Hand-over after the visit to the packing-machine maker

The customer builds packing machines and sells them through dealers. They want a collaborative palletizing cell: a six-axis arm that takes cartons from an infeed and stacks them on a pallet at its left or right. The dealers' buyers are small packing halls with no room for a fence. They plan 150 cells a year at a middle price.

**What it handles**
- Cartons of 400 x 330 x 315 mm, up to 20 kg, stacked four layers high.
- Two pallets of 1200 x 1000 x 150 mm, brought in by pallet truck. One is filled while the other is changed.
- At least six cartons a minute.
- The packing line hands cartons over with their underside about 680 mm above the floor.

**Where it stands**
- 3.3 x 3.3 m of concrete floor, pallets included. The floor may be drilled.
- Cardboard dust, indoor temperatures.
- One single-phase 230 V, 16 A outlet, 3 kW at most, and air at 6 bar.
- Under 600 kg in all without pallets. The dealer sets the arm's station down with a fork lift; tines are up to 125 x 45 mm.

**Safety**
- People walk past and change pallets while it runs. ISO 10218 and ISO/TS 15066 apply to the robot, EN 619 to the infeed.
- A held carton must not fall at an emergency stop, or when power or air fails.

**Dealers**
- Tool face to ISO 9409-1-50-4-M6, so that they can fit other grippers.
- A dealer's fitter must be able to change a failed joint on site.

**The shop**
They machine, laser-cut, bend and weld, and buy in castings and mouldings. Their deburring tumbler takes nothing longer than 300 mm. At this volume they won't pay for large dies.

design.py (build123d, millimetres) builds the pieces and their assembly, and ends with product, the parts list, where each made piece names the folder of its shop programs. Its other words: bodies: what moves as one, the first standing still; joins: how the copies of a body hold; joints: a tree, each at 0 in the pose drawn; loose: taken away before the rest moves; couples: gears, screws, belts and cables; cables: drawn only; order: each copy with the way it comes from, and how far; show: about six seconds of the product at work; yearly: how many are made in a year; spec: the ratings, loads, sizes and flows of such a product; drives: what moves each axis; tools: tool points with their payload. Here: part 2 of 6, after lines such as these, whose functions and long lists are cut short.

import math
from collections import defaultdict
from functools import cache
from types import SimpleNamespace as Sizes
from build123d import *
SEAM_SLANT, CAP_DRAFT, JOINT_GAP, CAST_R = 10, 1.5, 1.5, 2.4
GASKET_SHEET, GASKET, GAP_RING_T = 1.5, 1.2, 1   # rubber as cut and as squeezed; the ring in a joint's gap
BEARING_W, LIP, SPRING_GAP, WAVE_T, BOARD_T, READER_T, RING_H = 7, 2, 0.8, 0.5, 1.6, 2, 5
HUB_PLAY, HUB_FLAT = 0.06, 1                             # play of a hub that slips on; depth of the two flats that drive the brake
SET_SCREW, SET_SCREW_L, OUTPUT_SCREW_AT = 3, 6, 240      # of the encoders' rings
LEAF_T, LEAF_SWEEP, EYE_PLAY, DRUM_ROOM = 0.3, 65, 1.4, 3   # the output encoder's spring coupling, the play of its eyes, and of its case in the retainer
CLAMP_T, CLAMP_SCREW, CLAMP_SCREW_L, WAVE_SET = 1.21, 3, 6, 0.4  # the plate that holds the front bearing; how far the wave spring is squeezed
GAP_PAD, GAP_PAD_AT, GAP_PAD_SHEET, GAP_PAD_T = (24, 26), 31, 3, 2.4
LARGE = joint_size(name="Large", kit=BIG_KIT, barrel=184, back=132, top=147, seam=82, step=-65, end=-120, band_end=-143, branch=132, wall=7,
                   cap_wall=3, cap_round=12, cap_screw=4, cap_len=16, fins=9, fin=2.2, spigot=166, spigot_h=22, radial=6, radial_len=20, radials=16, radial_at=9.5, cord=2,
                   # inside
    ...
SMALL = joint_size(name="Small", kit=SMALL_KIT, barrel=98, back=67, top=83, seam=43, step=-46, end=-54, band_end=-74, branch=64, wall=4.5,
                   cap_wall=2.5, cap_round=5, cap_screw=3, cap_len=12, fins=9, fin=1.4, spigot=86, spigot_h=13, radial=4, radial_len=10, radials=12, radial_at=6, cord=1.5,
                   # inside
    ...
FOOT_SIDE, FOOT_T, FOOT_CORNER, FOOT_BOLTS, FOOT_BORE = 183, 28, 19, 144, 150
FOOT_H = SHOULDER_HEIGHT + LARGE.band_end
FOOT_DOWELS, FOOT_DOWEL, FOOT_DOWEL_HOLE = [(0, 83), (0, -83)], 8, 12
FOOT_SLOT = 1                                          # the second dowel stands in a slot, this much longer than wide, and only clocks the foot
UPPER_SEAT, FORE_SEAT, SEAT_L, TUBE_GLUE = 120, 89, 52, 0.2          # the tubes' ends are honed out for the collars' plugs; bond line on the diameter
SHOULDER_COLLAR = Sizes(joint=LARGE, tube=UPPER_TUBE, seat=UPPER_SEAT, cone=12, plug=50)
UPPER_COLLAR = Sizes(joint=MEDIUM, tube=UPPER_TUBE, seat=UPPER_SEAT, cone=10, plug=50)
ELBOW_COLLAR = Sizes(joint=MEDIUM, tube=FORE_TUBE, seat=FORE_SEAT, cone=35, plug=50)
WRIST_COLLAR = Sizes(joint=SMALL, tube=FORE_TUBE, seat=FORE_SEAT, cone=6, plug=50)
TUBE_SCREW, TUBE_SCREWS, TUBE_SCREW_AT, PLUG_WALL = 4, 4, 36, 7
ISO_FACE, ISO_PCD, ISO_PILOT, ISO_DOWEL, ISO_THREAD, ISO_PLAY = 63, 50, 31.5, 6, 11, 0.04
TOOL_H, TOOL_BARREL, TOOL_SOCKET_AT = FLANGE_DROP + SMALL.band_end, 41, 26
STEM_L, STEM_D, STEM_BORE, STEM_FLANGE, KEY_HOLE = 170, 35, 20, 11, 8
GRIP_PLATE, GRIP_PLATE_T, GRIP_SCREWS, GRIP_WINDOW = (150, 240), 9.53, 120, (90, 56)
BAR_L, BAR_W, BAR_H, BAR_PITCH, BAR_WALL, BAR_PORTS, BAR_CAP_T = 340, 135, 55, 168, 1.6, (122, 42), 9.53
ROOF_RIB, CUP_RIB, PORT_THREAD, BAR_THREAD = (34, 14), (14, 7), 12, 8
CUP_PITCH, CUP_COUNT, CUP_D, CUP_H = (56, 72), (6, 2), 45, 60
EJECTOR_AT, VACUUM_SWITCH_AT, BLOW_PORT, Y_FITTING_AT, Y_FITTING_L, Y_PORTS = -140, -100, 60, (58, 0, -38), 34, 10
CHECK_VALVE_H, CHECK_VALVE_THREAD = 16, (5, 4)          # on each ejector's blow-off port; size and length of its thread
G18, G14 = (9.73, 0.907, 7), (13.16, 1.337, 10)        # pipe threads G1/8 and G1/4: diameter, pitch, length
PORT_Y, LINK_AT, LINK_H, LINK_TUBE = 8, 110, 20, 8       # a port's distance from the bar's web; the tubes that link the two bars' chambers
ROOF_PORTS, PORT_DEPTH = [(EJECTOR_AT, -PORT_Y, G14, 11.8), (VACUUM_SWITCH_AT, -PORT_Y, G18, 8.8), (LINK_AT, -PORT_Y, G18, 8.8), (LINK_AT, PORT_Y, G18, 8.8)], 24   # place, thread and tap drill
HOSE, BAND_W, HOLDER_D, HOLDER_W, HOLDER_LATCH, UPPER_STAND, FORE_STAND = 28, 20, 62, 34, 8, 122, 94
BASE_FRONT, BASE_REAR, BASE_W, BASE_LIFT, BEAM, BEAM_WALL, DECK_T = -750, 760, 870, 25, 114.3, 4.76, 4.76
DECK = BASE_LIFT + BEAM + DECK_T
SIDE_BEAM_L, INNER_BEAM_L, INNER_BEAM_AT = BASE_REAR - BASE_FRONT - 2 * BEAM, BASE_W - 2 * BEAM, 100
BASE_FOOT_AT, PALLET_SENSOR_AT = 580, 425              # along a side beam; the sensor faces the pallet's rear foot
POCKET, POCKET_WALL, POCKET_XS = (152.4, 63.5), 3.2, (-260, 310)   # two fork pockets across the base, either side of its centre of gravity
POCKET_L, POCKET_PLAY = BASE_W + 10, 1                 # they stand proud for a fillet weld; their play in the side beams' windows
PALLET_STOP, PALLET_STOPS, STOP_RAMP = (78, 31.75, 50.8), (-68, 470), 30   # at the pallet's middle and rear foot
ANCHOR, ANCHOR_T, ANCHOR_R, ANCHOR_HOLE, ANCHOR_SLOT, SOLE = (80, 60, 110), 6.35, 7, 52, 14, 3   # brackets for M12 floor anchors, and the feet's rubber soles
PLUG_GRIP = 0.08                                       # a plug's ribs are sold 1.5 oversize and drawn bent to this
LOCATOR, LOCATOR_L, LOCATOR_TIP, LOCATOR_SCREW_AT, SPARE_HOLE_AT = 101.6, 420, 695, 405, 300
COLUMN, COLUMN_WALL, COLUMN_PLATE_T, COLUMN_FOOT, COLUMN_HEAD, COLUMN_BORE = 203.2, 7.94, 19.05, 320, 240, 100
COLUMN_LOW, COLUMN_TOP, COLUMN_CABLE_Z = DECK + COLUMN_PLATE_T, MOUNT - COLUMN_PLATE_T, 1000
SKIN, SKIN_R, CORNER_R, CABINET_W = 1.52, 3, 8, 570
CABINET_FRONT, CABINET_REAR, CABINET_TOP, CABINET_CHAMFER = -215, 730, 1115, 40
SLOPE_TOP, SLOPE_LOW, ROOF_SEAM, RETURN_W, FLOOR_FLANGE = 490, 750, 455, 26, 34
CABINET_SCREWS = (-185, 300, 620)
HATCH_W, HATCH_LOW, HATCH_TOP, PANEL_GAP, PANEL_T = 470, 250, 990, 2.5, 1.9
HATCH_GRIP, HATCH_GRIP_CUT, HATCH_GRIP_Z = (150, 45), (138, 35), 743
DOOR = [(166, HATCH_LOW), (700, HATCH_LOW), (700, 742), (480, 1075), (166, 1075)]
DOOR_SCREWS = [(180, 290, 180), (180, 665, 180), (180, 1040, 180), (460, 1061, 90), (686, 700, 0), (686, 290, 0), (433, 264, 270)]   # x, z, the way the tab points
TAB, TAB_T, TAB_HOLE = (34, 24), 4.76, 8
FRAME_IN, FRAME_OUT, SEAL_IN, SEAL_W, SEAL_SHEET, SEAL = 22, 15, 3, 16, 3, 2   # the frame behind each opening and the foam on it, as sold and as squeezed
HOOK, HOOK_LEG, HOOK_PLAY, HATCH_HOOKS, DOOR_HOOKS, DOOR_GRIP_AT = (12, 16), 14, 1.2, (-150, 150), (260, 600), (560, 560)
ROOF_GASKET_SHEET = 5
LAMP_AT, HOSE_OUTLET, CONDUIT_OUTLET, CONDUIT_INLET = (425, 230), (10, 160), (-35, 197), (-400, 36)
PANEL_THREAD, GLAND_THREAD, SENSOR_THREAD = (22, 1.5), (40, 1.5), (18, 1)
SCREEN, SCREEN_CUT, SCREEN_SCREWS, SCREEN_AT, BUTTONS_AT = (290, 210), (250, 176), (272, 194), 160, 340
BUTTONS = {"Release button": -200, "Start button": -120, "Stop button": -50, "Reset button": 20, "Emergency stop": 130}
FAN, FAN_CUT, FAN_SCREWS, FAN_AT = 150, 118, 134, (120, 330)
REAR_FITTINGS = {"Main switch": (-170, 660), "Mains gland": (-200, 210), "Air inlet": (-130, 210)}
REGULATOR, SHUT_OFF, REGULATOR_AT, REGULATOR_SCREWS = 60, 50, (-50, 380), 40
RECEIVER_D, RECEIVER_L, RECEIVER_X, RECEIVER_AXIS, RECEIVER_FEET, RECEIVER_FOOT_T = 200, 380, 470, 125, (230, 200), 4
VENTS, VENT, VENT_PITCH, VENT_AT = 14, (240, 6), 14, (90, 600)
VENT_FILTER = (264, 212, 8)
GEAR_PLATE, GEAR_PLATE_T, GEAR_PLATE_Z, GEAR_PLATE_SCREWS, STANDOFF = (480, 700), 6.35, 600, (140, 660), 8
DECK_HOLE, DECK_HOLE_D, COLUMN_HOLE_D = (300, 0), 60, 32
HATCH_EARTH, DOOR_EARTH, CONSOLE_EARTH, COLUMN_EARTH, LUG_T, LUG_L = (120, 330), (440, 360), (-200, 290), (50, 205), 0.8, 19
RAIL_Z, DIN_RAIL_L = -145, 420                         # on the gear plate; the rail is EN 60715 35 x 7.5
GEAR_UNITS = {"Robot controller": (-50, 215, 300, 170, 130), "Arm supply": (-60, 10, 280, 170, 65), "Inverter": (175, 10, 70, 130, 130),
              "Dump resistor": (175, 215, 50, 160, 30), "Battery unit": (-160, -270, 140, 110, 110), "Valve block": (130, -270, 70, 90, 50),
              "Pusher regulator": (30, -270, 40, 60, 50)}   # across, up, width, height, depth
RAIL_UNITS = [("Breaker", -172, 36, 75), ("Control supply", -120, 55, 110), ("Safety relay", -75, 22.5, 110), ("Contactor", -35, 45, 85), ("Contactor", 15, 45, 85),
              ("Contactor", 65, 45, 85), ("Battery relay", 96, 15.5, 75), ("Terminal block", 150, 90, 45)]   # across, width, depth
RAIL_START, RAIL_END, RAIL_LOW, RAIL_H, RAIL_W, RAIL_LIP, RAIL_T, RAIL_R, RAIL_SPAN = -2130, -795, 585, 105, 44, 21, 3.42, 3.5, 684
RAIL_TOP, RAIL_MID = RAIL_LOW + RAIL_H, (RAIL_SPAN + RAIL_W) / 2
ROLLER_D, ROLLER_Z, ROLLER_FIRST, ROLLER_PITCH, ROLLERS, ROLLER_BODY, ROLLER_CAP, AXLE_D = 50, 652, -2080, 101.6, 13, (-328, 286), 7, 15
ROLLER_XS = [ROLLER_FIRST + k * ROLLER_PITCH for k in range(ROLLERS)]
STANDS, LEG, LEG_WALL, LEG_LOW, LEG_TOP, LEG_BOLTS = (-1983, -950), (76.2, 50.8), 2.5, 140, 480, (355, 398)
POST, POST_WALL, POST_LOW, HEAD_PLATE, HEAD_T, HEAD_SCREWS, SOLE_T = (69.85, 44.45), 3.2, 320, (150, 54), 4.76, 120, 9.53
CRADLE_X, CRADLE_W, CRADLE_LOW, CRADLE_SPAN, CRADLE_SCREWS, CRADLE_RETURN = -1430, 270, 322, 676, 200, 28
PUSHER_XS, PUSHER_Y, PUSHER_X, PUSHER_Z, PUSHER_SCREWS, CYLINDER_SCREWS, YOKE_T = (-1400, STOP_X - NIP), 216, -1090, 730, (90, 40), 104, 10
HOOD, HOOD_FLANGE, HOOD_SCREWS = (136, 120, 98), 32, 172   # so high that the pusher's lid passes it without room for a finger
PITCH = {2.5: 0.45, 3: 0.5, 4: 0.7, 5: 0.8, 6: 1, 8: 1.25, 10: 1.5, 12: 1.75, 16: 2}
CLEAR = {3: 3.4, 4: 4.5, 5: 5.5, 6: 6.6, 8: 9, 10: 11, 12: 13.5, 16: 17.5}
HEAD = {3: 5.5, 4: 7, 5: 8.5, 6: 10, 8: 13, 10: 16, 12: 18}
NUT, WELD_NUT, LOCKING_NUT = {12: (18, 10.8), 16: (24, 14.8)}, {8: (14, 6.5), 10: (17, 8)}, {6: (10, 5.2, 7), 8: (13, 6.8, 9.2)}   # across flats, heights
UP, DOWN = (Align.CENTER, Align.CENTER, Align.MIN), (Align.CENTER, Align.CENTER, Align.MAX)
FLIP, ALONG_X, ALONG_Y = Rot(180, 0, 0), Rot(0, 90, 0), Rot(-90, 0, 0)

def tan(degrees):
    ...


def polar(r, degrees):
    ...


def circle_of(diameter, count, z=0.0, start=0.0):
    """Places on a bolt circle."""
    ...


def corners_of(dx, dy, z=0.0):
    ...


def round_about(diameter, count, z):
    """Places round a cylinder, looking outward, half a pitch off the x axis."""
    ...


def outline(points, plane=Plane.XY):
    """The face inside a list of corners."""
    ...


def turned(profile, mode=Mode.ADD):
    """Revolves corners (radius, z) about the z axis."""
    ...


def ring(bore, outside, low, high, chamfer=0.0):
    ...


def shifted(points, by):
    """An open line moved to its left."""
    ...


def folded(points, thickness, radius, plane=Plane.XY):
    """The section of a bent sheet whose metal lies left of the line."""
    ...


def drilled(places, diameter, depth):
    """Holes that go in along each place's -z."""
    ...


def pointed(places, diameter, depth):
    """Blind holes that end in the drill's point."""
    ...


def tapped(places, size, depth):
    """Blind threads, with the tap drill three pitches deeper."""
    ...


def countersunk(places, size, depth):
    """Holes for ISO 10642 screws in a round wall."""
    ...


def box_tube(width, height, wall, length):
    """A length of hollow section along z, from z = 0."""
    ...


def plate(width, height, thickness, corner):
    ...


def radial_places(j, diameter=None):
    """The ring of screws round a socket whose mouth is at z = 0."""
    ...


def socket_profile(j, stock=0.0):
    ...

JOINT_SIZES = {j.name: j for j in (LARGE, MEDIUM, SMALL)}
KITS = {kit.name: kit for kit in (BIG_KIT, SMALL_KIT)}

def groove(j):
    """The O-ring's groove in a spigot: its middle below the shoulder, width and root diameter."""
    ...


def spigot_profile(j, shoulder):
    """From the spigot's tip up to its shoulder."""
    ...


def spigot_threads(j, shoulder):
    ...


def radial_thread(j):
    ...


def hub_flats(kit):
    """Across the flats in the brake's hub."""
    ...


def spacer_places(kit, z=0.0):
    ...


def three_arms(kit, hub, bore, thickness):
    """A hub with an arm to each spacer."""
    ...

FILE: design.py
@cache
def make_wave_spring(name):
    """Drawn at its free height, so into the bearing that it presses on: about 100 N in the big joints and 70 N at the wrist."""
    j = JOINT_SIZES[name]
    r, trough, crest = j.bearing / 2, -WAVE_SET, SPRING_GAP - WAVE_T
    half = (r - 2.5) * tan(180 / j.waves)
    line = [(-1.2 * half, trough), (-0.8 * half, trough), (-0.2 * half, crest), (0.2 * half, crest), (0.8 * half, trough), (1.2 * half, trough)]
    wave = extrude(folded(line, WAVE_T, half / 2, Plane.YZ.offset(0.65 * r)), 0.4 * r, dir=(1, 0, 0))
    with BuildPart() as spring:
        with PolarLocations(0, j.waves):
            add(wave)
        turned(ring(j.bearing - 5, j.bearing - 0.6, -1, SPRING_GAP + 1), Mode.INTERSECT)
    return spring.part


@cache
def make_snap_ring(name):
    root, width, thickness = JOINT_SIZES[name].snap_ring
    with BuildPart() as snap:
        turned(ring(root, root + 2 * width, -thickness, 0))
        Box(root, 3, 2 * thickness, align=(Align.MIN, Align.CENTER, Align.CENTER), mode=Mode.SUBTRACT)
    return snap.part


@cache
def make_shaft_seal(bore, outside, width):
    """Its open side, at z = 0, faces the grease."""
    shaft, rim, wall = bore / 2, outside / 2 + 0.1, width / 5   # its rubber case is oversize
    with BuildPart() as seal:
        turned([(rim, 0), (rim, width, -0.4), (shaft + wall, width), (shaft, 2 * wall), (shaft, wall), (shaft + 1.5 * wall, wall), (shaft + 2 * wall, width - wall),
                (rim - wall, width - wall), (rim - wall, 0)])
    return seal.part


@cache
def make_gap_pad():
    """Drawn as cut; the board squeezes it by a fifth."""
    with BuildPart() as pad:
        Box(*GAP_PAD, GAP_PAD_SHEET, align=UP)
    return pad.part


@cache
def make_gap_ring(name):
    """Bonded on the output flange; narrows the joint's gap to a dust slit that doesn't rub."""
    j = JOINT_SIZES[name]
    with BuildPart() as gap:
        turned(ring(j.gear + 1.5, j.neck - 1, j.end - JOINT_GAP, j.end - JOINT_GAP + GAP_RING_T))
    return gap.part


@cache
def make_o_ring(name):
    """As it lies in its groove."""
    j = JOINT_SIZES[name]
    with BuildPart() as o_ring:
        Torus((groove(j)[2] + j.cord) / 2, j.cord / 2)
    return o_ring.part


def brake_disc_sizes(kit):
    """Diameter, underside and thickness of the friction disc."""
    return kit.pcd - 3 * kit.screw, kit.brake_h / 6, kit.brake_h / 7


def brake_screw_seat(kit):
    return kit.brake_screw - 2 * kit.screw + 0.5


@cache
def make_brake_body(name):
    kit = KITS[name]
    disc, low, thick = brake_disc_sizes(kit)
    with BuildPart() as brake:
        turned(ring(kit.hub_seat + 14, kit.brake, 0, kit.brake_h, 0.5))
        turned(ring(kit.hub_seat, disc + 1, low - 0.1, low + thick + 0.1), Mode.SUBTRACT)
        drilled(circle_of(kit.pcd, 3, kit.brake_h), CLEAR[kit.screw], kit.brake_h)
        drilled(circle_of(kit.pcd, 3, kit.brake_h), HEAD[kit.screw] + 1, kit.brake_h - brake_screw_seat(kit))
        drilled(spacer_places(kit, kit.brake_h), kit.screw, 3 * kit.screw)
    return brake.part


@cache
def make_brake_disc(name):
    kit = KITS[name]
    disc, low, thick = brake_disc_sizes(kit)
    with BuildPart() as rotor:
        turned(ring(kit.hub_seat, kit.hub_seat + 8, 1, 0.7 * kit.brake_h, 0.3))
        turned(ring(kit.hub_seat + 4, disc, low, low + thick))
        with Locations((0, 0, 1)), GridLocations(hub_flats(kit) + 2 * HUB_FLAT, 0, 2, 1):   # it slides on the shaft's two flats
            Box(2 * HUB_FLAT, kit.hub_seat / 2 + 2, 0.7 * kit.brake_h - 1, align=UP)
    return rotor.part


def set_screw_place(r, angle=0):
    return Rot(0, 0, angle) * Pos(r, 0, RING_H / 2) * ALONG_X


@cache
def make_motor_ring(name):
    """On a set screw, so that it comes off when the brake is changed."""
    kit = KITS[name]
    with BuildPart() as scale_ring:
        turned(ring(kit.hub_seat - 2.5, kit.ring, 0, RING_H, 0.3))
        drilled([set_screw_place(kit.ring / 2)], SET_SCREW, kit.ring / 2)
    return scale_ring.part


def encoder_race(kit, play):
    r, top = kit.encoder_hub / 2 + play, READER_T + kit.retainer + 2
    return [(r, 0), (r, top / 2 - 1), (r + 1, top / 2), (r, top / 2 + 1), (r, top)]


@cache
def make_output_ring(name):
    """The output encoder's hub. It finds its height on the tube, and its set screw is tightened last."""
    kit = KITS[name]
    bore, race = kit.tube_fit / 2, [(r, z + RING_H + 1) for r, z in encoder_race(kit, 0)]
    with BuildPart() as hub:
        turned([(bore, 0, -0.3), (kit.ring / 2 - 1, 0, -0.3), (kit.ring / 2 - 1, RING_H, -0.3), (kit.encoder_hub / 2, RING_H), *race[1:], (bore, race[-1][1])])
        drilled([set_screw_place(kit.ring / 2, OUTPUT_SCREW_AT)], SET_SCREW, kit.ring / 2)
    return hub.part


@cache
def make_motor_reader(name):
    """A hood over the rotor's ring, held by the spacers."""
    kit = KITS[name]
    with BuildPart() as reader:
        three_arms(kit, kit.ring + 8, kit.ring + 2, READER_T)
        turned([(kit.ring / 2 + 1, READER_T), (kit.ring / 2 + 3, READER_T), (kit.ring / 2 + 3, RING_H + 3.5), (kit.shaft_bore / 2 + 1, RING_H + 3.5),
                (kit.shaft_bore / 2 + 1, RING_H + 1.8), (kit.ring / 2 + 1, RING_H + 1.8)])
    return reader.part


@cache
def make_output_reader(name):
    """The output encoder's case. Its ball bearing centres the ring on the read head, and it rides on the tube."""
    kit = KITS[name]
    race = encoder_race(kit, 0.04)
    with BuildPart() as reader:
        turned([*race, (kit.drum / 2, race[-1][1], -0.3), (kit.drum / 2, 0)])
    return reader.part


@cache
def make_encoder_coupling(name):
    """Three curved spring leaves keep the output encoder's case from turning, and let it follow the tube: 0.1 of run-out puts 5 N on its bearing."""
    kit = KITS[name]
    with BuildPart() as coupling:
        with BuildSketch(mode=Mode.PRIVATE) as leaf:
            SlotArc(Edge.make_three_point_arc(*(polar(kit.leaf_r, a) for a in (0, LEAF_SWEEP / 2, LEAF_SWEEP))), kit.leaf)
            for angle, inner, outer in ((0, kit.leaf_r, kit.pcd / 2), (LEAF_SWEEP, kit.drum / 2 + 0.5, kit.leaf_r)):
                with Locations(polar((inner + outer) / 2, angle)):
                    Rectangle(outer - inner, kit.leaf, angle)
        with BuildSketch(Plane.XY.offset(READER_T / 2)):
            Circle(kit.drum / 2 + 1)
            with PolarLocations(0, 3, 60):
                add(leaf.sketch)
            Circle(kit.drum / 2, mode=Mode.SUBTRACT)
        extrude(amount=LEAF_T / 2, both=True)
        with Locations(*spacer_places(kit)):
            Cylinder(1.5 * kit.screw, READER_T, align=UP)
        drilled(spacer_places(kit, READER_T), kit.screw + EYE_PLAY, READER_T)
    return coupling.part


def stud_length(kit):
    return READER_T + 1.5 * kit.screw


@cache
def make_spacer(name, length):
    """Hexagon spacer, male below and female above."""
    kit = KITS[name]
    with BuildPart() as spacer:
        with BuildSketch():
            RegularPolygon(HEAD[kit.screw] / 2, 6, major_radius=False)
        extrude(amount=length)
        Cylinder(kit.screw / 2, stud_length(kit), align=DOWN)
        drilled([Pos(0, 0, length)], kit.screw, stud_length(kit) + 1.5)
    return spacer.part


# ================================================================ foot, tubes and tool flange
@cache
def make_foot():
    with BuildPart() as foot:
        plate(FOOT_SIDE, FOOT_SIDE, FOOT_T, FOOT_CORNER)
        Cylinder(LARGE.neck / 2, FOOT_H, align=UP)
        drilled([Pos(0, 0, FOOT_H)], FOOT_BORE, FOOT_H)
        revolve(Pos(0, 0, FOOT_H) * outline(socket_profile(LARGE), Plane.XZ), Axis.Z, mode=Mode.SUBTRACT)
        countersunk([Pos(0, 0, FOOT_H) * p for p in radial_places(LARGE)], LARGE.radial, (LARGE.neck - LARGE.spigot) / 2 + 1)
        drilled(corners_of(FOOT_BOLTS, FOOT_BOLTS, FOOT_T), CLEAR[12], FOOT_T)
        drilled([Pos(*FOOT_DOWELS[0]) * FLIP], FOOT_DOWEL + 0.02, FOOT_DOWEL_HOLE)
        with BuildSketch(), Locations(FOOT_DOWELS[1]):
            SlotCenterToCenter(FOOT_SLOT, FOOT_DOWEL + 0.02, rotation=90)
        extrude(amount=FOOT_DOWEL_HOLE, mode=Mode.SUBTRACT)
        drilled([Pos(x, y) * FLIP for x, y in FOOT_DOWELS], FOOT_DOWEL - 0.3, FOOT_DOWEL_HOLE + 1)
    return foot.part


def collar_profile(c):
    """z = 0 is the socket's mouth: the spigot below, the cone and the plug for the tube above."""
    j, plug = c.joint, (c.seat - TUBE_GLUE) / 2
    bore, top, recess = plug - PLUG_WALL, c.cone + c.plug, j.spline / 2
    rim = [(j.neck / 2, 0, -0.4), (j.neck / 2, 3), (c.tube / 2 + 0.3, c.cone)] if j.neck > c.tube + 5 else [(j.neck / 2, 0, -0.4), (j.neck / 2, c.cone)]
    inside = [(bore, c.cone - 12), (recess, -4)] if c.cone > 12 else [(bore, -4), (recess, -4)]
    inside = [*inside, (recess, -j.spigot_h, -0.5)] if recess > bore else [(bore, -j.spigot_h, -0.5)]
    return [*spigot_profile(j, 0), *rim, (plug, c.cone), (plug, top, -1), (bore, top, -1), *inside]


def tube_screw_places(diameter, z):
    return round_about(diameter, TUBE_SCREWS, z)


def plug_threads(c):
    return tube_screw_places(c.seat - TUBE_GLUE, c.cone + TUBE_SCREW_AT)


def collar(c):
    with BuildPart() as fitting:
        turned(collar_profile(c))
        tapped(spigot_threads(c.joint, 0), c.joint.radial, radial_thread(c.joint))
        drilled(plug_threads(c), TUBE_SCREW, PLUG_WALL + 1)
    return fitting.part


@cache
def make_shoulder_collar():
    return collar(SHOULDER_COLLAR)


@cache
def make_upper_collar():
    return collar(UPPER_COLLAR)


@cache
def make_elbow_collar():
    return collar(ELBOW_COLLAR)


@cache
def make_wrist_collar():
    return collar(WRIST_COLLAR)


def arm_tube_holes(diameter, length):
    return tube_screw_places(diameter, TUBE_SCREW_AT) + tube_screw_places(diameter, length - TUBE_SCREW_AT)


@cache
def make_arm_tube(diameter, wall, seat, length):
    with BuildPart() as tube:
        turned(ring(diameter - 2 * wall, diameter, 0, length))
        drilled([FLIP, Pos(0, 0, length)], seat, SEAT_L)
        countersunk(arm_tube_holes(diameter, length), TUBE_SCREW, wall + 1)
    return tube.part


def tool_flange_profile():
    """z = 0 is the socket's mouth; the tool face is below."""
    r, depth, room = SMALL.spigot / 2, SMALL.spigot_h + 0.5, SMALL.spline / 2
    return [(ISO_PILOT / 2, -TOOL_H, -0.5), (ISO_FACE / 2, -TOOL_H, -0.5), (ISO_FACE / 2, -TOOL_BARREL), (SMALL.neck / 2, -TOOL_BARREL, -2), (SMALL.neck / 2, 0, -0.4),
            (r, 0, -0.8), (r, -depth), (room, -depth), (room, 5 - TOOL_BARREL), (ISO_PILOT / 2, 5 - TOOL_BARREL)]


def iso_places(z):
    return circle_of(ISO_PCD, 4, z, 45)


TOOL_DOWEL = Pos(ISO_PCD / 2, 0, -TOOL_H) * FLIP
TOOL_SOCKET = Rot(0, 0, 90) * Pos(SMALL.neck / 2, 0, -TOOL_SOCKET_AT) * ALONG_X


@cache
def make_tool_flange():
    with BuildPart() as flange:
        turned(tool_flange_profile())
        countersunk(radial_places(SMALL), SMALL.radial, (SMALL.neck - SMALL.spigot) / 2 + 1)
        tapped([p * FLIP for p in iso_places(-TOOL_H)], 6, ISO_THREAD)
        drilled([TOOL_DOWEL], ISO_DOWEL, ISO_DOWEL + 1.5)
        pointed([TOOL_DOWEL], ISO_DOWEL - 0.2, ISO_DOWEL + 2)
        drilled([TOOL_SOCKET], 12, (SMALL.neck - SMALL.spline) / 2 + 1)
    return flange.part


# ================================================================ gripper: z = 0 is the tool face
def stem_profile():
    neck, rim, bore = STEM_D / 2, ISO_FACE / 2, STEM_BORE / 2
    return [(bore, -STEM_L, -0.5), (rim, -STEM_L, -0.5), (rim, STEM_FLANGE - STEM_L), (neck, STEM_FLANGE - STEM_L), (neck, -STEM_FLANGE), (rim, -STEM_FLANGE),
            (rim, 0, -0.5), ((ISO_PILOT - ISO_PLAY) / 2, 0), ((ISO_PILOT - ISO_PLAY) / 2, 4, -0.5), (bore, 4, -0.5)]


def stem_screw_places(z):
    return [p * FLIP for p in circle_of(ISO_PCD, 4, z)]


@cache
def make_stem():
    with BuildPart() as stem:
        turned(stem_profile())
        drilled(iso_places(0), CLEAR[6], STEM_FLANGE)
        drilled(iso_places(STEM_FLANGE - STEM_L), KEY_HOLE, STEM_FLANGE)   # the key reaches the upper screws through these
        drilled(stem_screw_places(-STEM_L), 6, STEM_FLANGE)
        drilled([Pos(ISO_PCD / 2, 0)], ISO_DOWEL + 0.02, STEM_FLANGE)
    return stem.part


def bar_screw_places(z):
    return [Pos(side * GRIP_SCREWS / 2, 0, z) for side in (-1, 1)]


def grip_plate_holes():
    return [Pos(0, side * BAR_PITCH / 2) * p for side in (-1, 1) for p in bar_screw_places(GRIP_PLATE_T)]


@cache
def make_gripper_plate():
    with BuildPart() as grip:
        plate(*GRIP_PLATE, GRIP_PLATE_T, 8)
        with BuildSketch(), GridLocations(0, BAR_PITCH - 10, 1, 2):
            RectangleRounded(*GRIP_WINDOW, 10)
        extrude(amount=GRIP_PLATE_T, mode=Mode.SUBTRACT)
        countersunk(stem_screw_places(0), 6, GRIP_PLATE_T)
        drilled(grip_plate_holes(), CLEAR[6], GRIP_PLATE_T)
    return grip.part


@cache
def bar_section():
    """Two chambers with a web between them, a screw port in each corner, ribs for the threads and a groove down each side."""
    with BuildSketch() as section:
        RectangleRounded(BAR_W, BAR_H, 3)
        with BuildSketch(mode=Mode.PRIVATE) as chamber:
            Rectangle(BAR_W - 2 * BAR_WALL, BAR_H - 2 * BAR_WALL)
            Rectangle(BAR_WALL, BAR_H, mode=Mode.SUBTRACT)
            with Locations(*corners_of(BAR_W, BAR_H)):
                RectangleRounded(2 * (BAR_W - BAR_PORTS[0]) - 4, 2 * (BAR_H - BAR_PORTS[1]) - 4, 4, mode=Mode.SUBTRACT)
            with Locations((0, BAR_H / 2)):
                RectangleRounded(ROOF_RIB[0], 2 * ROOF_RIB[1], 2, mode=Mode.SUBTRACT)
            with Locations(*[(side * CUP_PITCH[1] / 2, -BAR_H / 2) for side in (-1, 1)]):
                RectangleRounded(CUP_RIB[0], 2 * CUP_RIB[1], 1, mode=Mode.SUBTRACT)
            with GridLocations(BAR_W, 0, 2, 1):
                RectangleRounded(4 + 2 * BAR_WALL, 4 + 2 * BAR_WALL, 1, mode=Mode.SUBTRACT)
        add(chamber.sketch, mode=Mode.SUBTRACT)
        with GridLocations(BAR_W, 0, 2, 1):
            Rectangle(4, 4, mode=Mode.SUBTRACT)
        with Locations(*corners_of(*BAR_PORTS)):
            Circle((5 - PITCH[5]) / 2, mode=Mode.SUBTRACT)
    return section.sketch


def cup_places():
    return [Pos(0, 0, -BAR_H / 2) * p * FLIP for p in GridLocations(*CUP_PITCH, *CUP_COUNT).locations]


def bar_ends():
    """The two end faces, looking out."""
    return [Plane((side * BAR_L / 2, 0, 0), x_dir=(0, side, 0), z_dir=(side, 0, 0)).location for side in (-1, 1)]


@cache
def make_vacuum_bar():
    with BuildPart() as bar:
        extrude(Plane.YZ * bar_section(), BAR_L / 2, both=True)
        drilled([end * p for end in bar_ends() for p in corners_of(*BAR_PORTS)], 5, PORT_THREAD)
        tapped(bar_screw_places(BAR_H / 2), 6, BAR_THREAD)   # blind, so that no air passes
        drilled(cup_places(), G18[0], CUP_RIB[1] + 1)
        for x, y, (size, pitch, length), drill in ROOF_PORTS:   # the drill goes on into one chamber, beside the web
            drilled([Pos(x, y, BAR_H / 2)], size, length + 2 * pitch)
            pointed([Pos(x, y, BAR_H / 2)], drill, PORT_DEPTH)
    return bar.part


@cache
def make_bar_cap():
    with BuildPart() as cap:
        plate(BAR_W + 2, BAR_H + 3, BAR_CAP_T, 4)
        countersunk(corners_of(*BAR_PORTS, BAR_CAP_T), 5, BAR_CAP_T)
    return cap.part


@cache
def make_bar_gasket():
    with BuildPart() as gasket:
        with BuildSketch():
            RectangleRounded(BAR_W, BAR_H, 3)
            RectangleRounded(BAR_W - 26, BAR_H - 10, 4, mode=Mode.SUBTRACT)
            Rectangle(6, BAR_H - 8)   # on the web's end, to keep the chambers apart
            with Locations(*corners_of(*BAR_PORTS)):
                Circle(CLEAR[5] / 2, mode=Mode.SUBTRACT)
        extrude(amount=GASKET_SHEET)
    return gasket.part


@cache
def make_suction_cup():
    """Bellows cup on a G1/8 nipple; the lip is at z = CUP_H."""
    r = CUP_D / 2
    outside = [(G18[0] / 2, -G18[2]), (G18[0] / 2, 0), (9, 0), (9, 12), (11, 12), (12, 18), (r - 4, 25), (13, 31), (r - 2, 38), (14, 44), (r - 1, 50), (16, 54), (r, CUP_H)]
    inside = [(r - 2, CUP_H), (13.5, 54), (r - 4, 50), (11.5, 44), (r - 5, 38), (10.5, 31), (r - 7, 25), (9, 19), (2.5, 19), (2.5, -G18[2])]
    with BuildPart() as cup:
        turned(outside + inside)
    return cup.part


@cache
def make_ejector():
    """G1/4 vacuum port with its non-return valve below, air inlet toward +x, silencer toward -x, blow-off port on top."""
    with BuildPart() as ejector:
        Cylinder(G14[0] / 2, G14[2], align=DOWN)
        with BuildSketch():
            RegularPolygon(12, 6, major_radius=False)
        extrude(amount=22)
        with Locations((0, 0, 22)):
            Cylinder(8, 18, align=UP)
        with Locations(Pos(0, 0, 44) * ALONG_X):
            Cylinder(10, 50)
        with Locations((0, 0, BLOW_PORT)):
            Cylinder(4.5, 10, align=DOWN)
        drilled([Pos(0, 0, -G14[2]) * FLIP], 7, G14[2] + 46)
        drilled([Pos(25, 0, 44) * ALONG_X], 5, 50)
        drilled([Pos(0, 0, BLOW_PORT)], CHECK_VALVE_THREAD[0], CHECK_VALVE_THREAD[1] + 2)
    return ejector.part


@cache
def make_check_valve():
    """Lets blow-off air into a pair of rows. Its spring holds against any vacuum, so the line can't vent them"""
    size, length = CHECK_VALVE_THREAD
    with BuildPart() as valve:
        turned([(0, -length), (size / 2, -length), (size / 2, 0), (4.5, 0), (4.5, CHECK_VALVE_H, -1), (0, CHECK_VALVE_H)])
        with BuildSketch():
            RegularPolygon(5, 6, major_radius=False)
        extrude(amount=CHECK_VALVE_H / 2)
    return valve.part


@cache
def make_y_fitting():
    """Parts the blow-off air between the two ejectors; it lies along x."""
    with BuildPart() as fork:
        with Locations(ALONG_X):
            Cylinder(6.5, 0.6 * Y_FITTING_L, align=UP)
        with Locations(*[Pos(Y_FITTING_L, side * Y_PORTS / 2, 0) * ALONG_X for side in (-1, 1)]):
            Cylinder(5.5, 0.55 * Y_FITTING_L, align=DOWN)
    return fork.part


@cache
def make_vacuum_switch():
    with BuildPart() as switch:
        turned([(0, -G18[2]), (G18[0] / 2, -G18[2]), (G18[0] / 2, 0), (10, 0), (10, 24, -1), (4, 24), (4, 30), (0, 30)])
    return switch.part


@cache
def make_link_fitting():
    """Takes a tube that links a chamber to one in the other bar."""
    with BuildPart() as link:
        turned([(0, -G18[2]), (G18[0] / 2, -G18[2]), (G18[0] / 2, 0), (7, 0), (7, LINK_H, -1), (0, LINK_H)])
    return link.part


@cache
def make_band_clamp(tube):
    """Round a tube along z: the saddle for the hose holder at +x, the bolt at -x."""
    with BuildPart() as band:
        with Locations((tube / 2 + 3, 0, 0)):
            Box(10, 30, BAND_W)
        with Locations(Pos(-tube / 2 - 7, 0, 0) * ALONG_Y):
            Cylinder(7.5, 34)
            Cylinder(4, 56)
        Cylinder(tube / 2 + 1.5, BAND_W)
        Cylinder(tube / 2, BAND_W + 2, mode=Mode.SUBTRACT)
    return band.part


@cache
def make_hose_holder(tube, stand):
    """Stands on the band clamp's saddle."""
    with BuildPart() as holder:
        with Locations((tube / 2 + 8, 0, 0)):
            Box(stand - tube / 2 - 8, 36, HOLDER_W - 6, align=(Align.MIN, Align.CENTER, Align.CENTER))
        with Locations((stand + HOLDER_D / 2, 0, 0)):   # the latch of its two halves
            Box(2 * HOLDER_LATCH, 2 * HOLDER_LATCH, HOLDER_W / 2)
        with Locations((stand, 0, 0)):
            Cylinder(HOLDER_D / 2, HOLDER_W)
            Cylinder(HOSE / 2 + 1.5, HOLDER_W, mode=Mode.SUBTRACT)
    return holder.part


TIE_HOSE_AT = (STEM_D + HOSE) / 2 + 4


@cache
def make_hose_tie():
    """A double loop round the stem and the hose."""
    with BuildPart() as tie:
        with BuildSketch():
            Circle(STEM_D / 2 + 1.5)
            with Locations((TIE_HOSE_AT, 0)):
                Circle(HOSE / 2 + 3)
                Circle(HOSE / 2 + 1.5, mode=Mode.SUBTRACT)
            Circle(STEM_D / 2, mode=Mode.SUBTRACT)
        extrude(amount=3.5, both=True)
    return tie.part


# ================================================================ floor base and pedestal; tubes lie along their own z
def side_of(width, z, across=0.0, way=0):
    """A place on a tube's face that looks toward `way` degrees from x."""
    return Rot(0, 0, way) * Pos(width / 2, across, z) * ALONG_X


def end_beam_holes(at=LOCATOR_SCREW_AT):
    """In line with the locators, which lie on the front beam's floor; the rear beam's take the anchor brackets."""
    return [side_of(BEAM, BASE_W / 2 + side * at, across=(BEAM - LOCATOR) / 2 - BEAM_WALL) for side in (-1, 1)]


@cache
def make_end_beam():
    with BuildPart() as beam:
        box_tube(BEAM, BEAM, BEAM_WALL, BASE_W)
        drilled(end_beam_holes() + end_beam_holes(SPARE_HOLE_AT), CLEAR[10], BEAM_WALL + 1)
    return beam.part


def side_beam_feet():
    return [side_of(BEAM, SIDE_BEAM_L / 2 + side * BASE_FOOT_AT, way=270) for side in (-1, 1)]


def side_beam_sensor(way):
    return side_of(BEAM, SIDE_BEAM_L / 2 + PALLET_SENSOR_AT, way=way)


def pocket_windows():
    """The fork pockets bear on their upper edges."""
    return [side_of(BEAM, x - BASE_FRONT - BEAM, across=-POCKET_PLAY / 2) for x in POCKET_XS]


@cache
def make_fork_pocket():
    """Takes a fork lift's tine from either side"""
    with BuildPart() as pocket:
        box_tube(*POCKET, POCKET_WALL, POCKET_L)
    return pocket.part


@cache
def make_side_beam():
    """A trough with windows for the fork pockets; the deck, welded on both its edges, closes it to a box"""
    half = BEAM / 2
    with BuildPart() as beam:
        extrude(folded([(-half, half), (-half, -half), (half, -half), (half, half)], BEAM_WALL, BEAM_WALL), SIDE_BEAM_L)
        with BuildSketch(*[Plane(p) for p in pocket_windows()]):
            RectangleRounded(POCKET[0] + POCKET_PLAY, POCKET[1] + POCKET_PLAY, 2 * POCKET_WALL)
        extrude(amount=-BEAM, mode=Mode.SUBTRACT)
        drilled(side_beam_feet(), 12, BEAM_WALL + 1)
        drilled([side_beam_sensor(0), side_beam_sensor(180)], SENSOR_THREAD[0], BEAM_WALL + 1)
    return beam.part


@cache
def make_inner_beam():
    """Under the pedestal"""
    with BuildPart() as beam:
        box_tube(BEAM, BEAM, BEAM_WALL, INNER_BEAM_L)
    return beam.part


def cabinet_screw_places(z):
    return [Pos(x, side * (CABINET_W / 2 - FLOOR_FLANGE / 2 - 3), z) for side in (-1, 1) for x in CABINET_SCREWS]


def receiver_screw_places(z):
    return [Pos(RECEIVER_X, 0) * p for p in corners_of(*RECEIVER_FEET, z)]


@cache
def make_deck():
    with BuildPart() as deck:
        with Locations(((BASE_FRONT + BASE_REAR) / 2, 0, 0)):
            Box(BASE_REAR - BASE_FRONT - 4 * BEAM_WALL, BASE_W - BEAM_WALL, DECK_T, align=UP)
        drilled(cabinet_screw_places(DECK_T) + receiver_screw_places(DECK_T), CLEAR[8], DECK_T)
        drilled([Pos(*DECK_HOLE, DECK_T)], DECK_HOLE_D, DECK_T)
        drilled([Pos(*CONDUIT_INLET, DECK_T)], GLAND_THREAD[0] + 0.5, DECK_T)
    return deck.part


LOCATOR_HOLE = side_of(LOCATOR, LOCATOR_TIP - LOCATOR_SCREW_AT)


@cache
def make_locator():
    """The pallet's stop; z = 0 is its outer end."""
    with BuildPart() as locator:
        box_tube(LOCATOR, LOCATOR, BEAM_WALL, LOCATOR_L)
        drilled([LOCATOR_HOLE], CLEAR[10], BEAM_WALL + 1)
    return locator.part


@cache
def make_pallet_stop():
    """Sets the pallet's distance from the base and keeps it off the sensor; its ramp leads the pallet in from the rear"""
    length, proud, height = PALLET_STOP
    run = proud / 2 / tan(STOP_RAMP)
    with BuildPart() as stop:
        extrude(outline([(0, -proud / 2), (length + run, -proud / 2), (length - run, proud / 2), (0, proud / 2)]), height / 2, both=True)
    return stop.part

@cache
def make_anchor_bracket():
    """Its slot lets it down onto the floor once the base is level; the floor anchor is the site's"""
    foot, width, height = ANCHOR
    with BuildPart() as bracket:
        extrude(folded([(0, height), (0, 0), (foot, 0)], ANCHOR_T, ANCHOR_R, Plane.XZ), width / 2, both=True)
        with BuildSketch(Plane.YZ), Locations((0, BASE_LIFT + BEAM_WALL + LOCATOR / 2)):
            SlotCenterToCenter(ANCHOR_SLOT, CLEAR[10], rotation=90)
        extrude(amount=ANCHOR_T, mode=Mode.SUBTRACT)
        drilled([Pos(ANCHOR_HOLE, 0, ANCHOR_T)], CLEAR[12], ANCHOR_T)
    return bracket.part


@cache
def make_tube_plug(side):
    shank = side - 2 * BEAM_WALL + PLUG_GRIP
    with BuildPart() as plug:
        plate(side, side, 4, 2 * BEAM_WALL)
        with BuildSketch():
            RectangleRounded(shank - 4, shank - 4, BEAM_WALL - 2)
        extrude(amount=-14)
        with BuildSketch(*[Plane.XY.offset(-z) for z in (4, 8, 12)]):   # ribs
            RectangleRounded(shank, shank, BEAM_WALL + PLUG_GRIP / 2)
        extrude(amount=-1)
        with BuildSketch():
            RectangleRounded(shank - 8, shank - 8, 1)
        extrude(amount=-14, mode=Mode.SUBTRACT)
    return plug.part


@cache
def make_levelling_foot(thread, pad, height, stud, hexagon=0):
    with BuildPart() as foot:
        turned([(0, SOLE), (pad / 2, SOLE), (pad / 2, SOLE + 2), (pad / 2 - 4, SOLE + 4), (thread, height - 4), (0.75 * thread, height), (thread / 2, height), (thread / 2, stud, -1), (0, stud)])
        if hexagon:
            with BuildSketch(Plane.XY.offset(height - 2)):
                RegularPolygon(NUT[thread][0] / 2, 6, major_radius=False)
            extrude(amount=hexagon + 2)
    return foot.part


@cache
def make_foot_sole(pad):
    with BuildPart() as sole:
        Cylinder(pad / 2 - 1, SOLE, align=UP)
    return sole.part


def gear_plate_holes():
    return [side_of(COLUMN, GEAR_PLATE_Z - COLUMN_LOW + p.position.Y, across=p.position.X) for p in corners_of(*GEAR_PLATE_SCREWS)]


COLUMN_CABLE_HOLE = side_of(COLUMN, COLUMN_CABLE_Z - COLUMN_LOW)


@cache
def make_column():
    with BuildPart() as column:
        box_tube(COLUMN, COLUMN, COLUMN_WALL, COLUMN_TOP - COLUMN_LOW)
        drilled(gear_plate_holes(), 8, COLUMN_WALL + 1)
        drilled([COLUMN_CABLE_HOLE], COLUMN_HOLE_D, COLUMN_WALL + 1)
    return column.part


@cache
def make_column_foot():
    with BuildPart() as foot:
        plate(COLUMN_FOOT, COLUMN_FOOT, COLUMN_PLATE_T, 20)
        drilled([Pos(0, 0, COLUMN_PLATE_T)], COLUMN_BORE, COLUMN_PLATE_T)
    return foot.part


@cache
def make_column_head():
    """Carries the arm's foot"""
    with BuildPart() as head:
        plate(COLUMN_HEAD, COLUMN_HEAD, COLUMN_PLATE_T, 20)
        drilled([Pos(0, 0, COLUMN_PLATE_T)], COLUMN_BORE, COLUMN_PLATE_T)
        drilled(corners_of(FOOT_BOLTS, FOOT_BOLTS, COLUMN_PLATE_T), 12, COLUMN_PLATE_T)
        drilled([Pos(x, y, COLUMN_PLATE_T) for x, y in FOOT_DOWELS], FOOT_DOWEL, COLUMN_PLATE_T)
    return head.part


@cache
def make_roof_gasket():
    """Round the arm's foot, between the pedestal's head and the roof; drawn as cut, and squeezed by 30%"""
    with BuildPart() as gasket:
        with BuildSketch():
            RectangleRounded(COLUMN_HEAD - 4, COLUMN_HEAD - 4, 18)
            RectangleRounded(FOOT_SIDE, FOOT_SIDE, FOOT_CORNER, mode=Mode.SUBTRACT)
        extrude(amount=ROOF_GASKET_SHEET)
    return gasket.part


# ================================================================ cabinet, drawn where it stands
CHAMFER_LOW = CABINET_TOP - CABINET_CHAMFER
RETURN_TOP = CHAMFER_LOW - 14
INSIDE_W = CABINET_W - 2 * SKIN
SLOPE = Plane((SLOPE_TOP, 0, CABINET_TOP), x_dir=(0, 1, 0), z_dir=(CABINET_TOP - SLOPE_LOW, 0, CABINET_REAR - SLOPE_TOP)).location   # y runs up the slope
REAR = Plane((CABINET_REAR, 0, 0), x_dir=(0, 1, 0), z_dir=(1, 0, 0)).location
FRONT = Plane((CABINET_FRONT, 0, 0), x_dir=(0, -1, 0), z_dir=(-1, 0, 0)).location
NEAR_SIDE = Plane((0, -CABINET_W / 2, 0), x_dir=(1, 0, 0), z_dir=(0, -1, 0))
HATCH_SCREWS = [(side * (HATCH_W / 2 - 12), z, 90 - 90 * side) for side in (-1, 1) for z in (HATCH_LOW + 14, (HATCH_LOW + HATCH_TOP) / 2, HATCH_TOP - 14)]
HATCH = [(-HATCH_W / 2, HATCH_LOW), (HATCH_W / 2, HATCH_LOW), (HATCH_W / 2, HATCH_TOP), (-HATCH_W / 2, HATCH_TOP)]
OPENINGS = {"Hatch": (HATCH, HATCH_SCREWS), "Door": (DOOR, DOOR_SCREWS)}


@cache
def make_near_side():
    """Side wall with the door's opening, a return round the front corner and a flange on the deck."""
    corner, floor = CABINET_FRONT + CORNER_R + SKIN, DECK + SKIN_R + SKIN
    wall = [(corner, floor), (CABINET_REAR, floor), (CABINET_REAR, SLOPE_LOW), (SLOPE_TOP, CABINET_TOP, SKIN_R + SKIN), (CABINET_FRONT + CABINET_CHAMFER, CABINET_TOP, SKIN_R + SKIN),
            (CABINET_FRONT, CHAMFER_LOW, SKIN_R + SKIN), (CABINET_FRONT, RETURN_TOP + 2), (corner + 2, RETURN_TOP + 2), (corner + 2, RETURN_TOP), (corner, RETURN_TOP)]
    y = -CABINET_W / 2
    with BuildPart() as side:
        extrude(outline(wall, NEAR_SIDE), SKIN, dir=(0, 1, 0))
        extrude(outline([(*p, 4) for p in DOOR], NEAR_SIDE), SKIN, dir=(0, 1, 0), mode=Mode.SUBTRACT)
        extrude(folded([(CABINET_FRONT, y + RETURN_W), (CABINET_FRONT, y), (corner + 1, y)], SKIN, CORNER_R, Plane.XY.offset(floor)), RETURN_TOP - floor, dir=(0, 0, 1))
        extrude(folded([(y, floor + 1), (y, DECK), (y + FLOOR_FLANGE, DECK)], SKIN, SKIN_R, Plane.YZ.offset(corner + 6)), CABINET_REAR - corner - 12, dir=(1, 0, 0))
        drilled(cabinet_screw_places(DECK + SKIN)[:len(CABINET_SCREWS)], CLEAR[10], SKIN)
    return side.part


@cache
def make_far_side():
    with BuildPart() as side:
        add(mirror(make_near_side(), Plane.XZ, mode=Mode.PRIVATE))
    return side.part


def lamp_places():
    return [Pos(LAMP_AT[0], side * LAMP_AT[1], CABINET_TOP) for side in (-1, 1)]


HOSE_GLAND, CONDUIT_GLAND = Pos(*HOSE_OUTLET, CABINET_TOP), FRONT * Pos(-CONDUIT_OUTLET[0], CONDUIT_OUTLET[1])


@cache
def make_cabinet_front():
    """Front, chamfer and roof in one sheet."""
    line = [(ROOF_SEAM, CABINET_TOP), (CABINET_FRONT + CABINET_CHAMFER, CABINET_TOP), (CABINET_FRONT, CHAMFER_LOW), (CABINET_FRONT, DECK)]
    with BuildPart() as front:
        extrude(folded(line, SKIN, SKIN_R, Plane.XZ), INSIDE_W / 2, both=True)
        with Locations(*[(CABINET_FRONT, side * CABINET_W / 2, RETURN_TOP + 0.5) for side in (-1, 1)]):
            Box(10, 2 * RETURN_W, RETURN_TOP, align=DOWN, mode=Mode.SUBTRACT)
        with BuildSketch(Plane(FRONT * Pos(0, (HATCH_LOW + HATCH_TOP) / 2))):
            RectangleRounded(HATCH_W, HATCH_TOP - HATCH_LOW, 4)
        with BuildSketch(Plane.XY.offset(CABINET_TOP)):
            RectangleRounded(FOOT_SIDE + 4, FOOT_SIDE + 4, FOOT_CORNER + 2)
        extrude(amount=-SKIN, mode=Mode.SUBTRACT)
        drilled(lamp_places(), PANEL_THREAD[0] + 0.5, SKIN)
        drilled([HOSE_GLAND, CONDUIT_GLAND], GLAND_THREAD[0] + 0.5, SKIN)
    return front.part


SCREEN_PLACE, FAN_PLACE = SLOPE * Pos(0, -SCREEN_AT), REAR * Pos(*FAN_AT)
REGULATOR_PLACE = REAR * Pos(*REGULATOR_AT)
REGULATOR_HOLES = [Pos(side * REGULATOR_SCREWS / 2, 0) for side in (-1, 1)]
PANEL_FITTINGS = {**{name: SLOPE * Pos(y, -BUTTONS_AT) for name, y in BUTTONS.items()}, **{name: REAR * Pos(*at) for name, at in REAR_FITTINGS.items()}}


@cache
def make_console():
    """The slope with screen and buttons, and the rear wall with fan and vents."""
    line = [(CABINET_REAR, DECK), (CABINET_REAR, SLOPE_LOW), (SLOPE_TOP, CABINET_TOP), (ROOF_SEAM, CABINET_TOP)]
    with BuildPart() as console:
        extrude(folded(line, SKIN, SKIN_R, Plane.XZ), INSIDE_W / 2, both=True)
        with BuildSketch(Plane(SCREEN_PLACE)):
            RectangleRounded(*SCREEN_CUT, 2)
        with BuildSketch(Plane(REAR * Pos(*VENT_AT))), GridLocations(0, VENT_PITCH, 1, VENTS):
            SlotOverall(*VENT)
        extrude(amount=-SKIN, mode=Mode.SUBTRACT)
        drilled([FAN_PLACE], FAN_CUT, SKIN)
        drilled([SCREEN_PLACE * p for p in corners_of(*SCREEN_SCREWS)] + [FAN_PLACE * p for p in corners_of(FAN_SCREWS, FAN_SCREWS)], CLEAR[4], SKIN)
        drilled([REGULATOR_PLACE * p for p in REGULATOR_HOLES], CLEAR[4], SKIN)
        drilled(PANEL_FITTINGS.values(), PANEL_THREAD[0] + 0.5, SKIN)
    return console.part


@cache
def make_vent_filter():
    """A mat in a frame, behind the vents; z = 0 lies on the wall."""
    with BuildPart() as mat:
        plate(*VENT_FILTER, 4)
    return mat.part


@cache
def make_hatch():
    """The front panel; z = 0 is its outside."""
    with BuildPart() as hatch:
        with BuildSketch():
            with Locations((0, (HATCH_LOW + HATCH_TOP) / 2)):
                RectangleRounded(HATCH_W - 2 * PANEL_GAP, HATCH_TOP - HATCH_LOW - 2 * PANEL_GAP, 2)
            with Locations((0, HATCH_GRIP_Z)):
                RectangleRounded(*HATCH_GRIP_CUT, 2, mode=Mode.SUBTRACT)
        extrude(amount=-PANEL_T)
        drilled([Pos(x, z) for x, z, _ in HATCH_SCREWS], CLEAR[5], PANEL_T)
    return hatch.part


@cache
def make_hatch_grip():
    """A recessed pull; a barb on each long wall catches behind the panel."""
    width, height = (side - 0.4 for side in HATCH_GRIP_CUT)
    with BuildPart() as grip:
        plate(*HATCH_GRIP, 2, 4)
        with BuildSketch():
            RectangleRounded(width, height, 2)
        extrude(amount=-18)
        for side in (-1, 1):
            barb = [(height / 2 - 1, -PANEL_T - 0.1), (height / 2 + 0.8, -PANEL_T - 0.1), (height / 2, -PANEL_T - 4), (height / 2 - 1, -PANEL_T - 4)]
            extrude(outline([(side * y, z) for y, z in barb], Plane.YZ), 15, both=True)
        with BuildSketch(Plane.XY.offset(2)):
            RectangleRounded(width - 3, height - 3, 1)
        extrude(amount=-18.5, mode=Mode.SUBTRACT)
    return grip.part


def inset_outline(corners, by):
    return outline([(*p, 2) for p in shifted([corners[-1], *corners, corners[0]], by)[1:-1]])


@cache
def make_door():
    with BuildPart() as door:
        extrude(inset_outline(DOOR, PANEL_GAP), -PANEL_T)
        with BuildSketch(), Locations(DOOR_GRIP_AT):
            RectangleRounded(*HATCH_GRIP_CUT, 2)
        extrude(amount=-PANEL_T, mode=Mode.SUBTRACT)
        drilled([Pos(x, z) for x, z, _ in DOOR_SCREWS], CLEAR[5], PANEL_T)
    return door.part


def opening_rim(panel, outer, inner, thickness):
    """A flat ring round a panel's opening, with the holes for its screws."""
    corners, fixings = OPENINGS[panel]
    extrude(inset_outline(corners, outer), -thickness)
    extrude(inset_outline(corners, inner), -thickness, mode=Mode.SUBTRACT)
    drilled([Pos(x, z) for x, z, _ in fixings], CLEAR[5], thickness)


@cache
def make_panel_frame(panel):
    """Welded behind an opening; it closes the gap round the panel"""
    with BuildPart() as frame:
        opening_rim(panel, -FRAME_OUT, FRAME_IN, SKIN)
    return frame.part


@cache
def make_panel_seal(panel):
    """Drawn as sold; the panel squeezes it by a third"""
    with BuildPart() as seal:
        opening_rim(panel, SEAL_IN, SEAL_IN + SEAL_W, SEAL_SHEET)
    return seal.part


@cache
def make_panel_hook():
    """Welded by its edge inside a panel. It reaches over the frame's sill and keeps the panel up when the screws are out"""
    (depth, height), notch = HOOK, SEAL + SKIN + HOOK_PLAY
    with BuildPart() as hook:
        extrude(outline([(0, 0), (notch, 0), (notch, -HOOK_LEG, -2), (depth, -HOOK_LEG, 2), (depth, height, 4), (0, height)]), TAB_T / 2, both=True)
    return hook.part


@cache
def make_panel_tab():
    """Welded behind an opening's frame; takes a panel screw"""
    with BuildPart() as tab:
        with BuildSketch(), Locations((TAB[0] / 2 - TAB_HOLE, 0)):
            RectangleRounded(*TAB, 3)
        extrude(amount=-TAB_T)
        drilled([Pos()], 5, TAB_T)
    return tab.part


# ================================================================ control gear
GEAR = Plane((COLUMN / 2 + STANDOFF + GEAR_PLATE_T, 0, GEAR_PLATE_Z), x_dir=(0, 1, 0), z_dir=(1, 0, 0)).location   # the gear plate's face


def unit_screw_places(name, z=0.0):
    return [Pos(0, side * (GEAR_UNITS[name][3] / 2 + 8), z) for side in (-1, 1)]


def din_screw_places(z=0.0):
    return [Pos(side * (DIN_RAIL_L / 2 - 8), 0, z) for side in (-1, 1)]


def gear_plate_threads():
    return [Pos(*at[:2]) * p for name, at in GEAR_UNITS.items() for p in unit_screw_places(name)] + [Pos(0, RAIL_Z) * p for p in din_screw_places()]


@cache
def make_gear_plate():
    with BuildPart() as gear:
        with BuildSketch():
            RectangleRounded(*GEAR_PLATE, 6)
        extrude(amount=-GEAR_PLATE_T)
        drilled(corners_of(*GEAR_PLATE_SCREWS), CLEAR[8], GEAR_PLATE_T)
        drilled(gear_plate_threads(), 5, GEAR_PLATE_T)
    return gear.part


@cache
def make_standoff():
    with BuildPart() as sleeve:
        turned(ring(8.4, 20, 0, STANDOFF))
    return sleeve.part


@cache
def make_gear_unit(name):
    """Each bought unit as a slotted case on a strap with two screw holes"""
    width, height, depth = GEAR_UNITS[name][2:]
    with BuildPart() as unit:
        plate(width, height, depth, 4)
        plate(min(width - 10, 60), height + 30, 2, 4)
        with Locations((0, 0, depth)), GridLocations(0, 12, 1, 5):
            Box(0.6 * width, 4, 4, mode=Mode.SUBTRACT)
        drilled(unit_screw_places(name, 2), CLEAR[5], 2)
    return unit.part


@cache
def make_din_rail():
    with BuildPart() as rail:
        half = [(12.5, 1), (12.5, 7.5), (17.5, 7.5), (17.5, 6.5), (13.5, 6.5), (13.5, 0)]
        extrude(outline(half + [(-y, z) for y, z in half[::-1]], Plane.YZ), DIN_RAIL_L / 2, both=True)
        drilled(din_screw_places(1), CLEAR[5], 1)
    return rail.part


@cache
def make_rail_unit(name):
    """Hooks behind both lips of the rail."""
    width, depth = next(unit[2:] for unit in RAIL_UNITS if unit[0] == name)
    half = [(17.5, 7.5), (17.5, 6.5), (16.8, 6.5), (18, 3), (42, 3), (42, 0.7 * depth), (24, 0.7 * depth), (24, depth)]
    with BuildPart() as unit:
        extrude(outline(half + [(-y, z) for y, z in half[::-1]], Plane.YZ), width / 2, both=True)
    return unit.part


@cache
def make_screen():
    with BuildPart() as screen:
        plate(*SCREEN, 8, 6)
        Box(SCREEN_CUT[0] - 3, SCREEN_CUT[1] - 3, 36, align=DOWN)
        with Locations((0, 0, 8)):
            Box(222, 130, 2, mode=Mode.SUBTRACT)
        drilled([p * FLIP for p in corners_of(*SCREEN_SCREWS)], 4, 7.5)
    return screen.part


@cache
def make_filter_fan():
    with BuildPart() as fan:
        plate(FAN, FAN, 12, 6)
        Cylinder(FAN_CUT / 2 - 1, 45, align=DOWN)
        with Locations((0, 0, 12)), GridLocations(0, 12, 1, 9):
            Box(FAN - 36, 6, 12, mode=Mode.SUBTRACT)
        drilled([Pos(0, 0, -45) * FLIP], FAN_CUT - 8, 53)
        drilled([p * FLIP for p in corners_of(FAN_SCREWS, FAN_SCREWS)], 4, 9)
    return fan.part


@cache
def make_air_regulator():
    """The air runs toward -x: non-return valve, filter regulator with knob and bowl, then the shut-off with its padlock eye, silencer and gauge."""
    valve = Pos(-(REGULATOR + SHUT_OFF) / 2, 0, REGULATOR / 2)
    with BuildPart() as regulator:
        plate(REGULATOR, REGULATOR, REGULATOR, 4)
        with Locations(Pos(0, 0, REGULATOR / 2) * ALONG_Y):
            Cylinder(18, 80, align=UP)
            Cylinder(22, 120, align=DOWN)
        with Locations(valve):
            Box(SHUT_OFF, SHUT_OFF, SHUT_OFF)
            Cylinder(20, SHUT_OFF / 2 + 16, align=UP)
        with Locations(valve * ALONG_Y):
            Cylinder(20, 45, align=UP)
            Box(36, 8, 65, align=UP)
            Cylinder(10, 70, align=DOWN)
        drilled([valve * Pos(0, 55, 4)], 8, 8)
        with Locations(Pos(-SHUT_OFF / 2, 0, REGULATOR / 2) * ALONG_X):
            Cylinder(9, REGULATOR + SHUT_OFF + 20)
        drilled([p * FLIP for p in REGULATOR_HOLES], 4, 9)
    return regulator.part


@cache
def make_air_receiver():
    """Lies along y on two feet, with a port in each end, the pressure switch on top and the drain below; z = 0 is the deck."""
    r, half = RECEIVER_D / 2, RECEIVER_L / 2
    shell = [(0, -half - 10), (10, -half - 10), (10, -half), (r, -half, 0.7 * r), (r, half, 0.7 * r), (10, half), (10, half + 10), (0, half + 10)]
    with BuildPart() as receiver:
        revolve(Pos(0, 0, RECEIVER_AXIS) * outline(shell), Axis((0, 0, RECEIVER_AXIS), (0, 1, 0)))
        with GridLocations(0, RECEIVER_FEET[1], 1, 2):
            Box(RECEIVER_FEET[0] + 24, 30, RECEIVER_FOOT_T, align=UP)
            Box(r, 30, RECEIVER_AXIS - r / 2, align=UP)
        with Locations((0, 0, RECEIVER_AXIS)):
            Cylinder(12, r + 40, align=UP)
            Cylinder(10, r + 12, align=DOWN)
        drilled(corners_of(*RECEIVER_FEET, RECEIVER_FOOT_T), CLEAR[8], RECEIVER_FOOT_T)
    return receiver.part


FITTING_HEADS = {**{f"{name} button": [(15, 0), (15, 8), (11, 8), (11, 11)] for name in ("Start", "Stop", "Reset", "Release")},
                 "Emergency stop": [(15, 0), (15, 10), (9, 10), (9, 18), (20, 18), (20, 30, 6)], "Main switch": [(24, 0), (24, 10), (14, 10), (12, 30)],
                 "Mains gland": [(14, 0), (14, 18), (10, 24)], "Air inlet": [(14, 0), (14, 8), (9, 8), (9, 22)],
                 "Dome lamp": [(25, 0), (25, 24, 12)]}


@cache
def make_panel_fitting(name):
    """Goes through a 22.5 hole; z = 0 is the panel's face."""
    head, r, bore = FITTING_HEADS[name], PANEL_THREAD[0] / 2, {"Mains gland": 5.05, "Air inlet": 5.05}.get(name, 0)
    with BuildPart() as fitting:
        turned([(bore, -30), (r - 2, -30), (r - 2, -16), (r, -16), (r, 0), *head, (bore, head[-1][1])])
    return fitting.part


@cache
def make_lamp_base():
    with BuildPart() as base:
        turned(ring(PANEL_THREAD[0] + 0.5, 52, 0, 9))
    return base.part


@cache
def make_conduit_gland():
    r, bore = GLAND_THREAD[0] / 2, HOSE / 2 + 0.3
    with BuildPart() as gland:
        turned([(bore, -14), (r, -14), (r, 0), (r + 3, 0), (r + 3, 5, -1), (bore, 5)])
    return gland.part


@cache
def make_earth_stud():
    """Weld stud M6 x 12 to ISO 13918 PT."""
    with BuildPart() as stud:
        turned([(0, 0), (3.75, 0), (3.75, LUG_T), (3, LUG_T), (3, 12, -0.5), (0, 12)])
    return stud.part


@cache
def make_earth_lug():
    """Crimped ring terminal; its wire leaves along x."""
    with BuildPart() as lug:
        with BuildSketch():
            Circle(5.5)
            Rectangle(LUG_L - 4, 5, align=(Align.MIN, Align.CENTER))
            Circle(3.2, mode=Mode.SUBTRACT)
        extrude(amount=LUG_T)
        with Locations(Pos(LUG_L, 0, 3) * ALONG_X):
            Cylinder(2.8, 9, align=DOWN)
    return lug.part


@cache
def make_grommet(hole, wall):
    r, bore = hole / 2, hole / 2 - 3
    with BuildPart() as grommet:
        turned([(bore, 2), (r + 2.5, 2, 1), (r + 2.5, 0), (r, 0), (r, -wall), (r + 1, -wall), (r - 0.5, -wall - 3), (bore, -wall - 3)])
    return grommet.part


@cache
def make_sensor_gland():
    r = SENSOR_THREAD[0] / 2
    with BuildPart() as gland:
        turned([(2.2, -8), (r, -8), (r, 0), (r + 2, 0), (r + 2, 14, 4), (2.2, 14)])
    return gland.part


@cache
def make_lock_nut(thread):
    with BuildPart() as nut:
        with BuildSketch():
            RegularPolygon(thread / 2 + 3, 6, major_radius=False)
            Circle(thread / 2, mode=Mode.SUBTRACT)
        extrude(amount=5)
    return nut.part


@cache
def make_barrel_sensor():
    """M18, flush; it looks along +z."""
    with BuildPart() as sensor:
        turned([(0, 0), (SENSOR_THREAD[0] / 2, 0, -0.5), (SENSOR_THREAD[0] / 2, -36), (6, -36), (6, -46), (0, -46)])
    return sensor.part


@cache
def make_tool_socket():
    with BuildPart() as socket:
        turned([(0, -12), (6, -12), (6, 0), (7.5, 0), (7.5, 3), (4, 3), (4, 9), (0, 9)])
    return socket.part


# ================================================================ conveyor
RAIL_L = RAIL_END - RAIL_START


def rail_web_holes(side):
    return [Pos(x, side * RAIL_SPAN / 2, ROLLER_Z) * Rot(90 * side, 0, 0) for x in ROLLER_XS]


def rail_bolt_holes(side):
    """In the lower flange: four for the stands, two for the cradle."""
    xs = [x + s * HEAD_SCREWS / 2 for x in STANDS for s in (-1, 1)] + [CRADLE_X + s * CRADLE_SCREWS / 2 for s in (-1, 1)]
    return [Pos(x, side * RAIL_MID, RAIL_LOW) * FLIP for x in xs]


def on_the_rail(xs, side=1, over=0.0):
    """Places on the upper flange, or on what lies on it."""
    return [Pos(x, side * RAIL_MID, RAIL_TOP + over) for x in xs]


CYLINDER_XS, HOOD_XS = ([PUSHER_X + side * pitch / 2 for side in (-1, 1)] for pitch in (CYLINDER_SCREWS, HOOD_SCREWS))
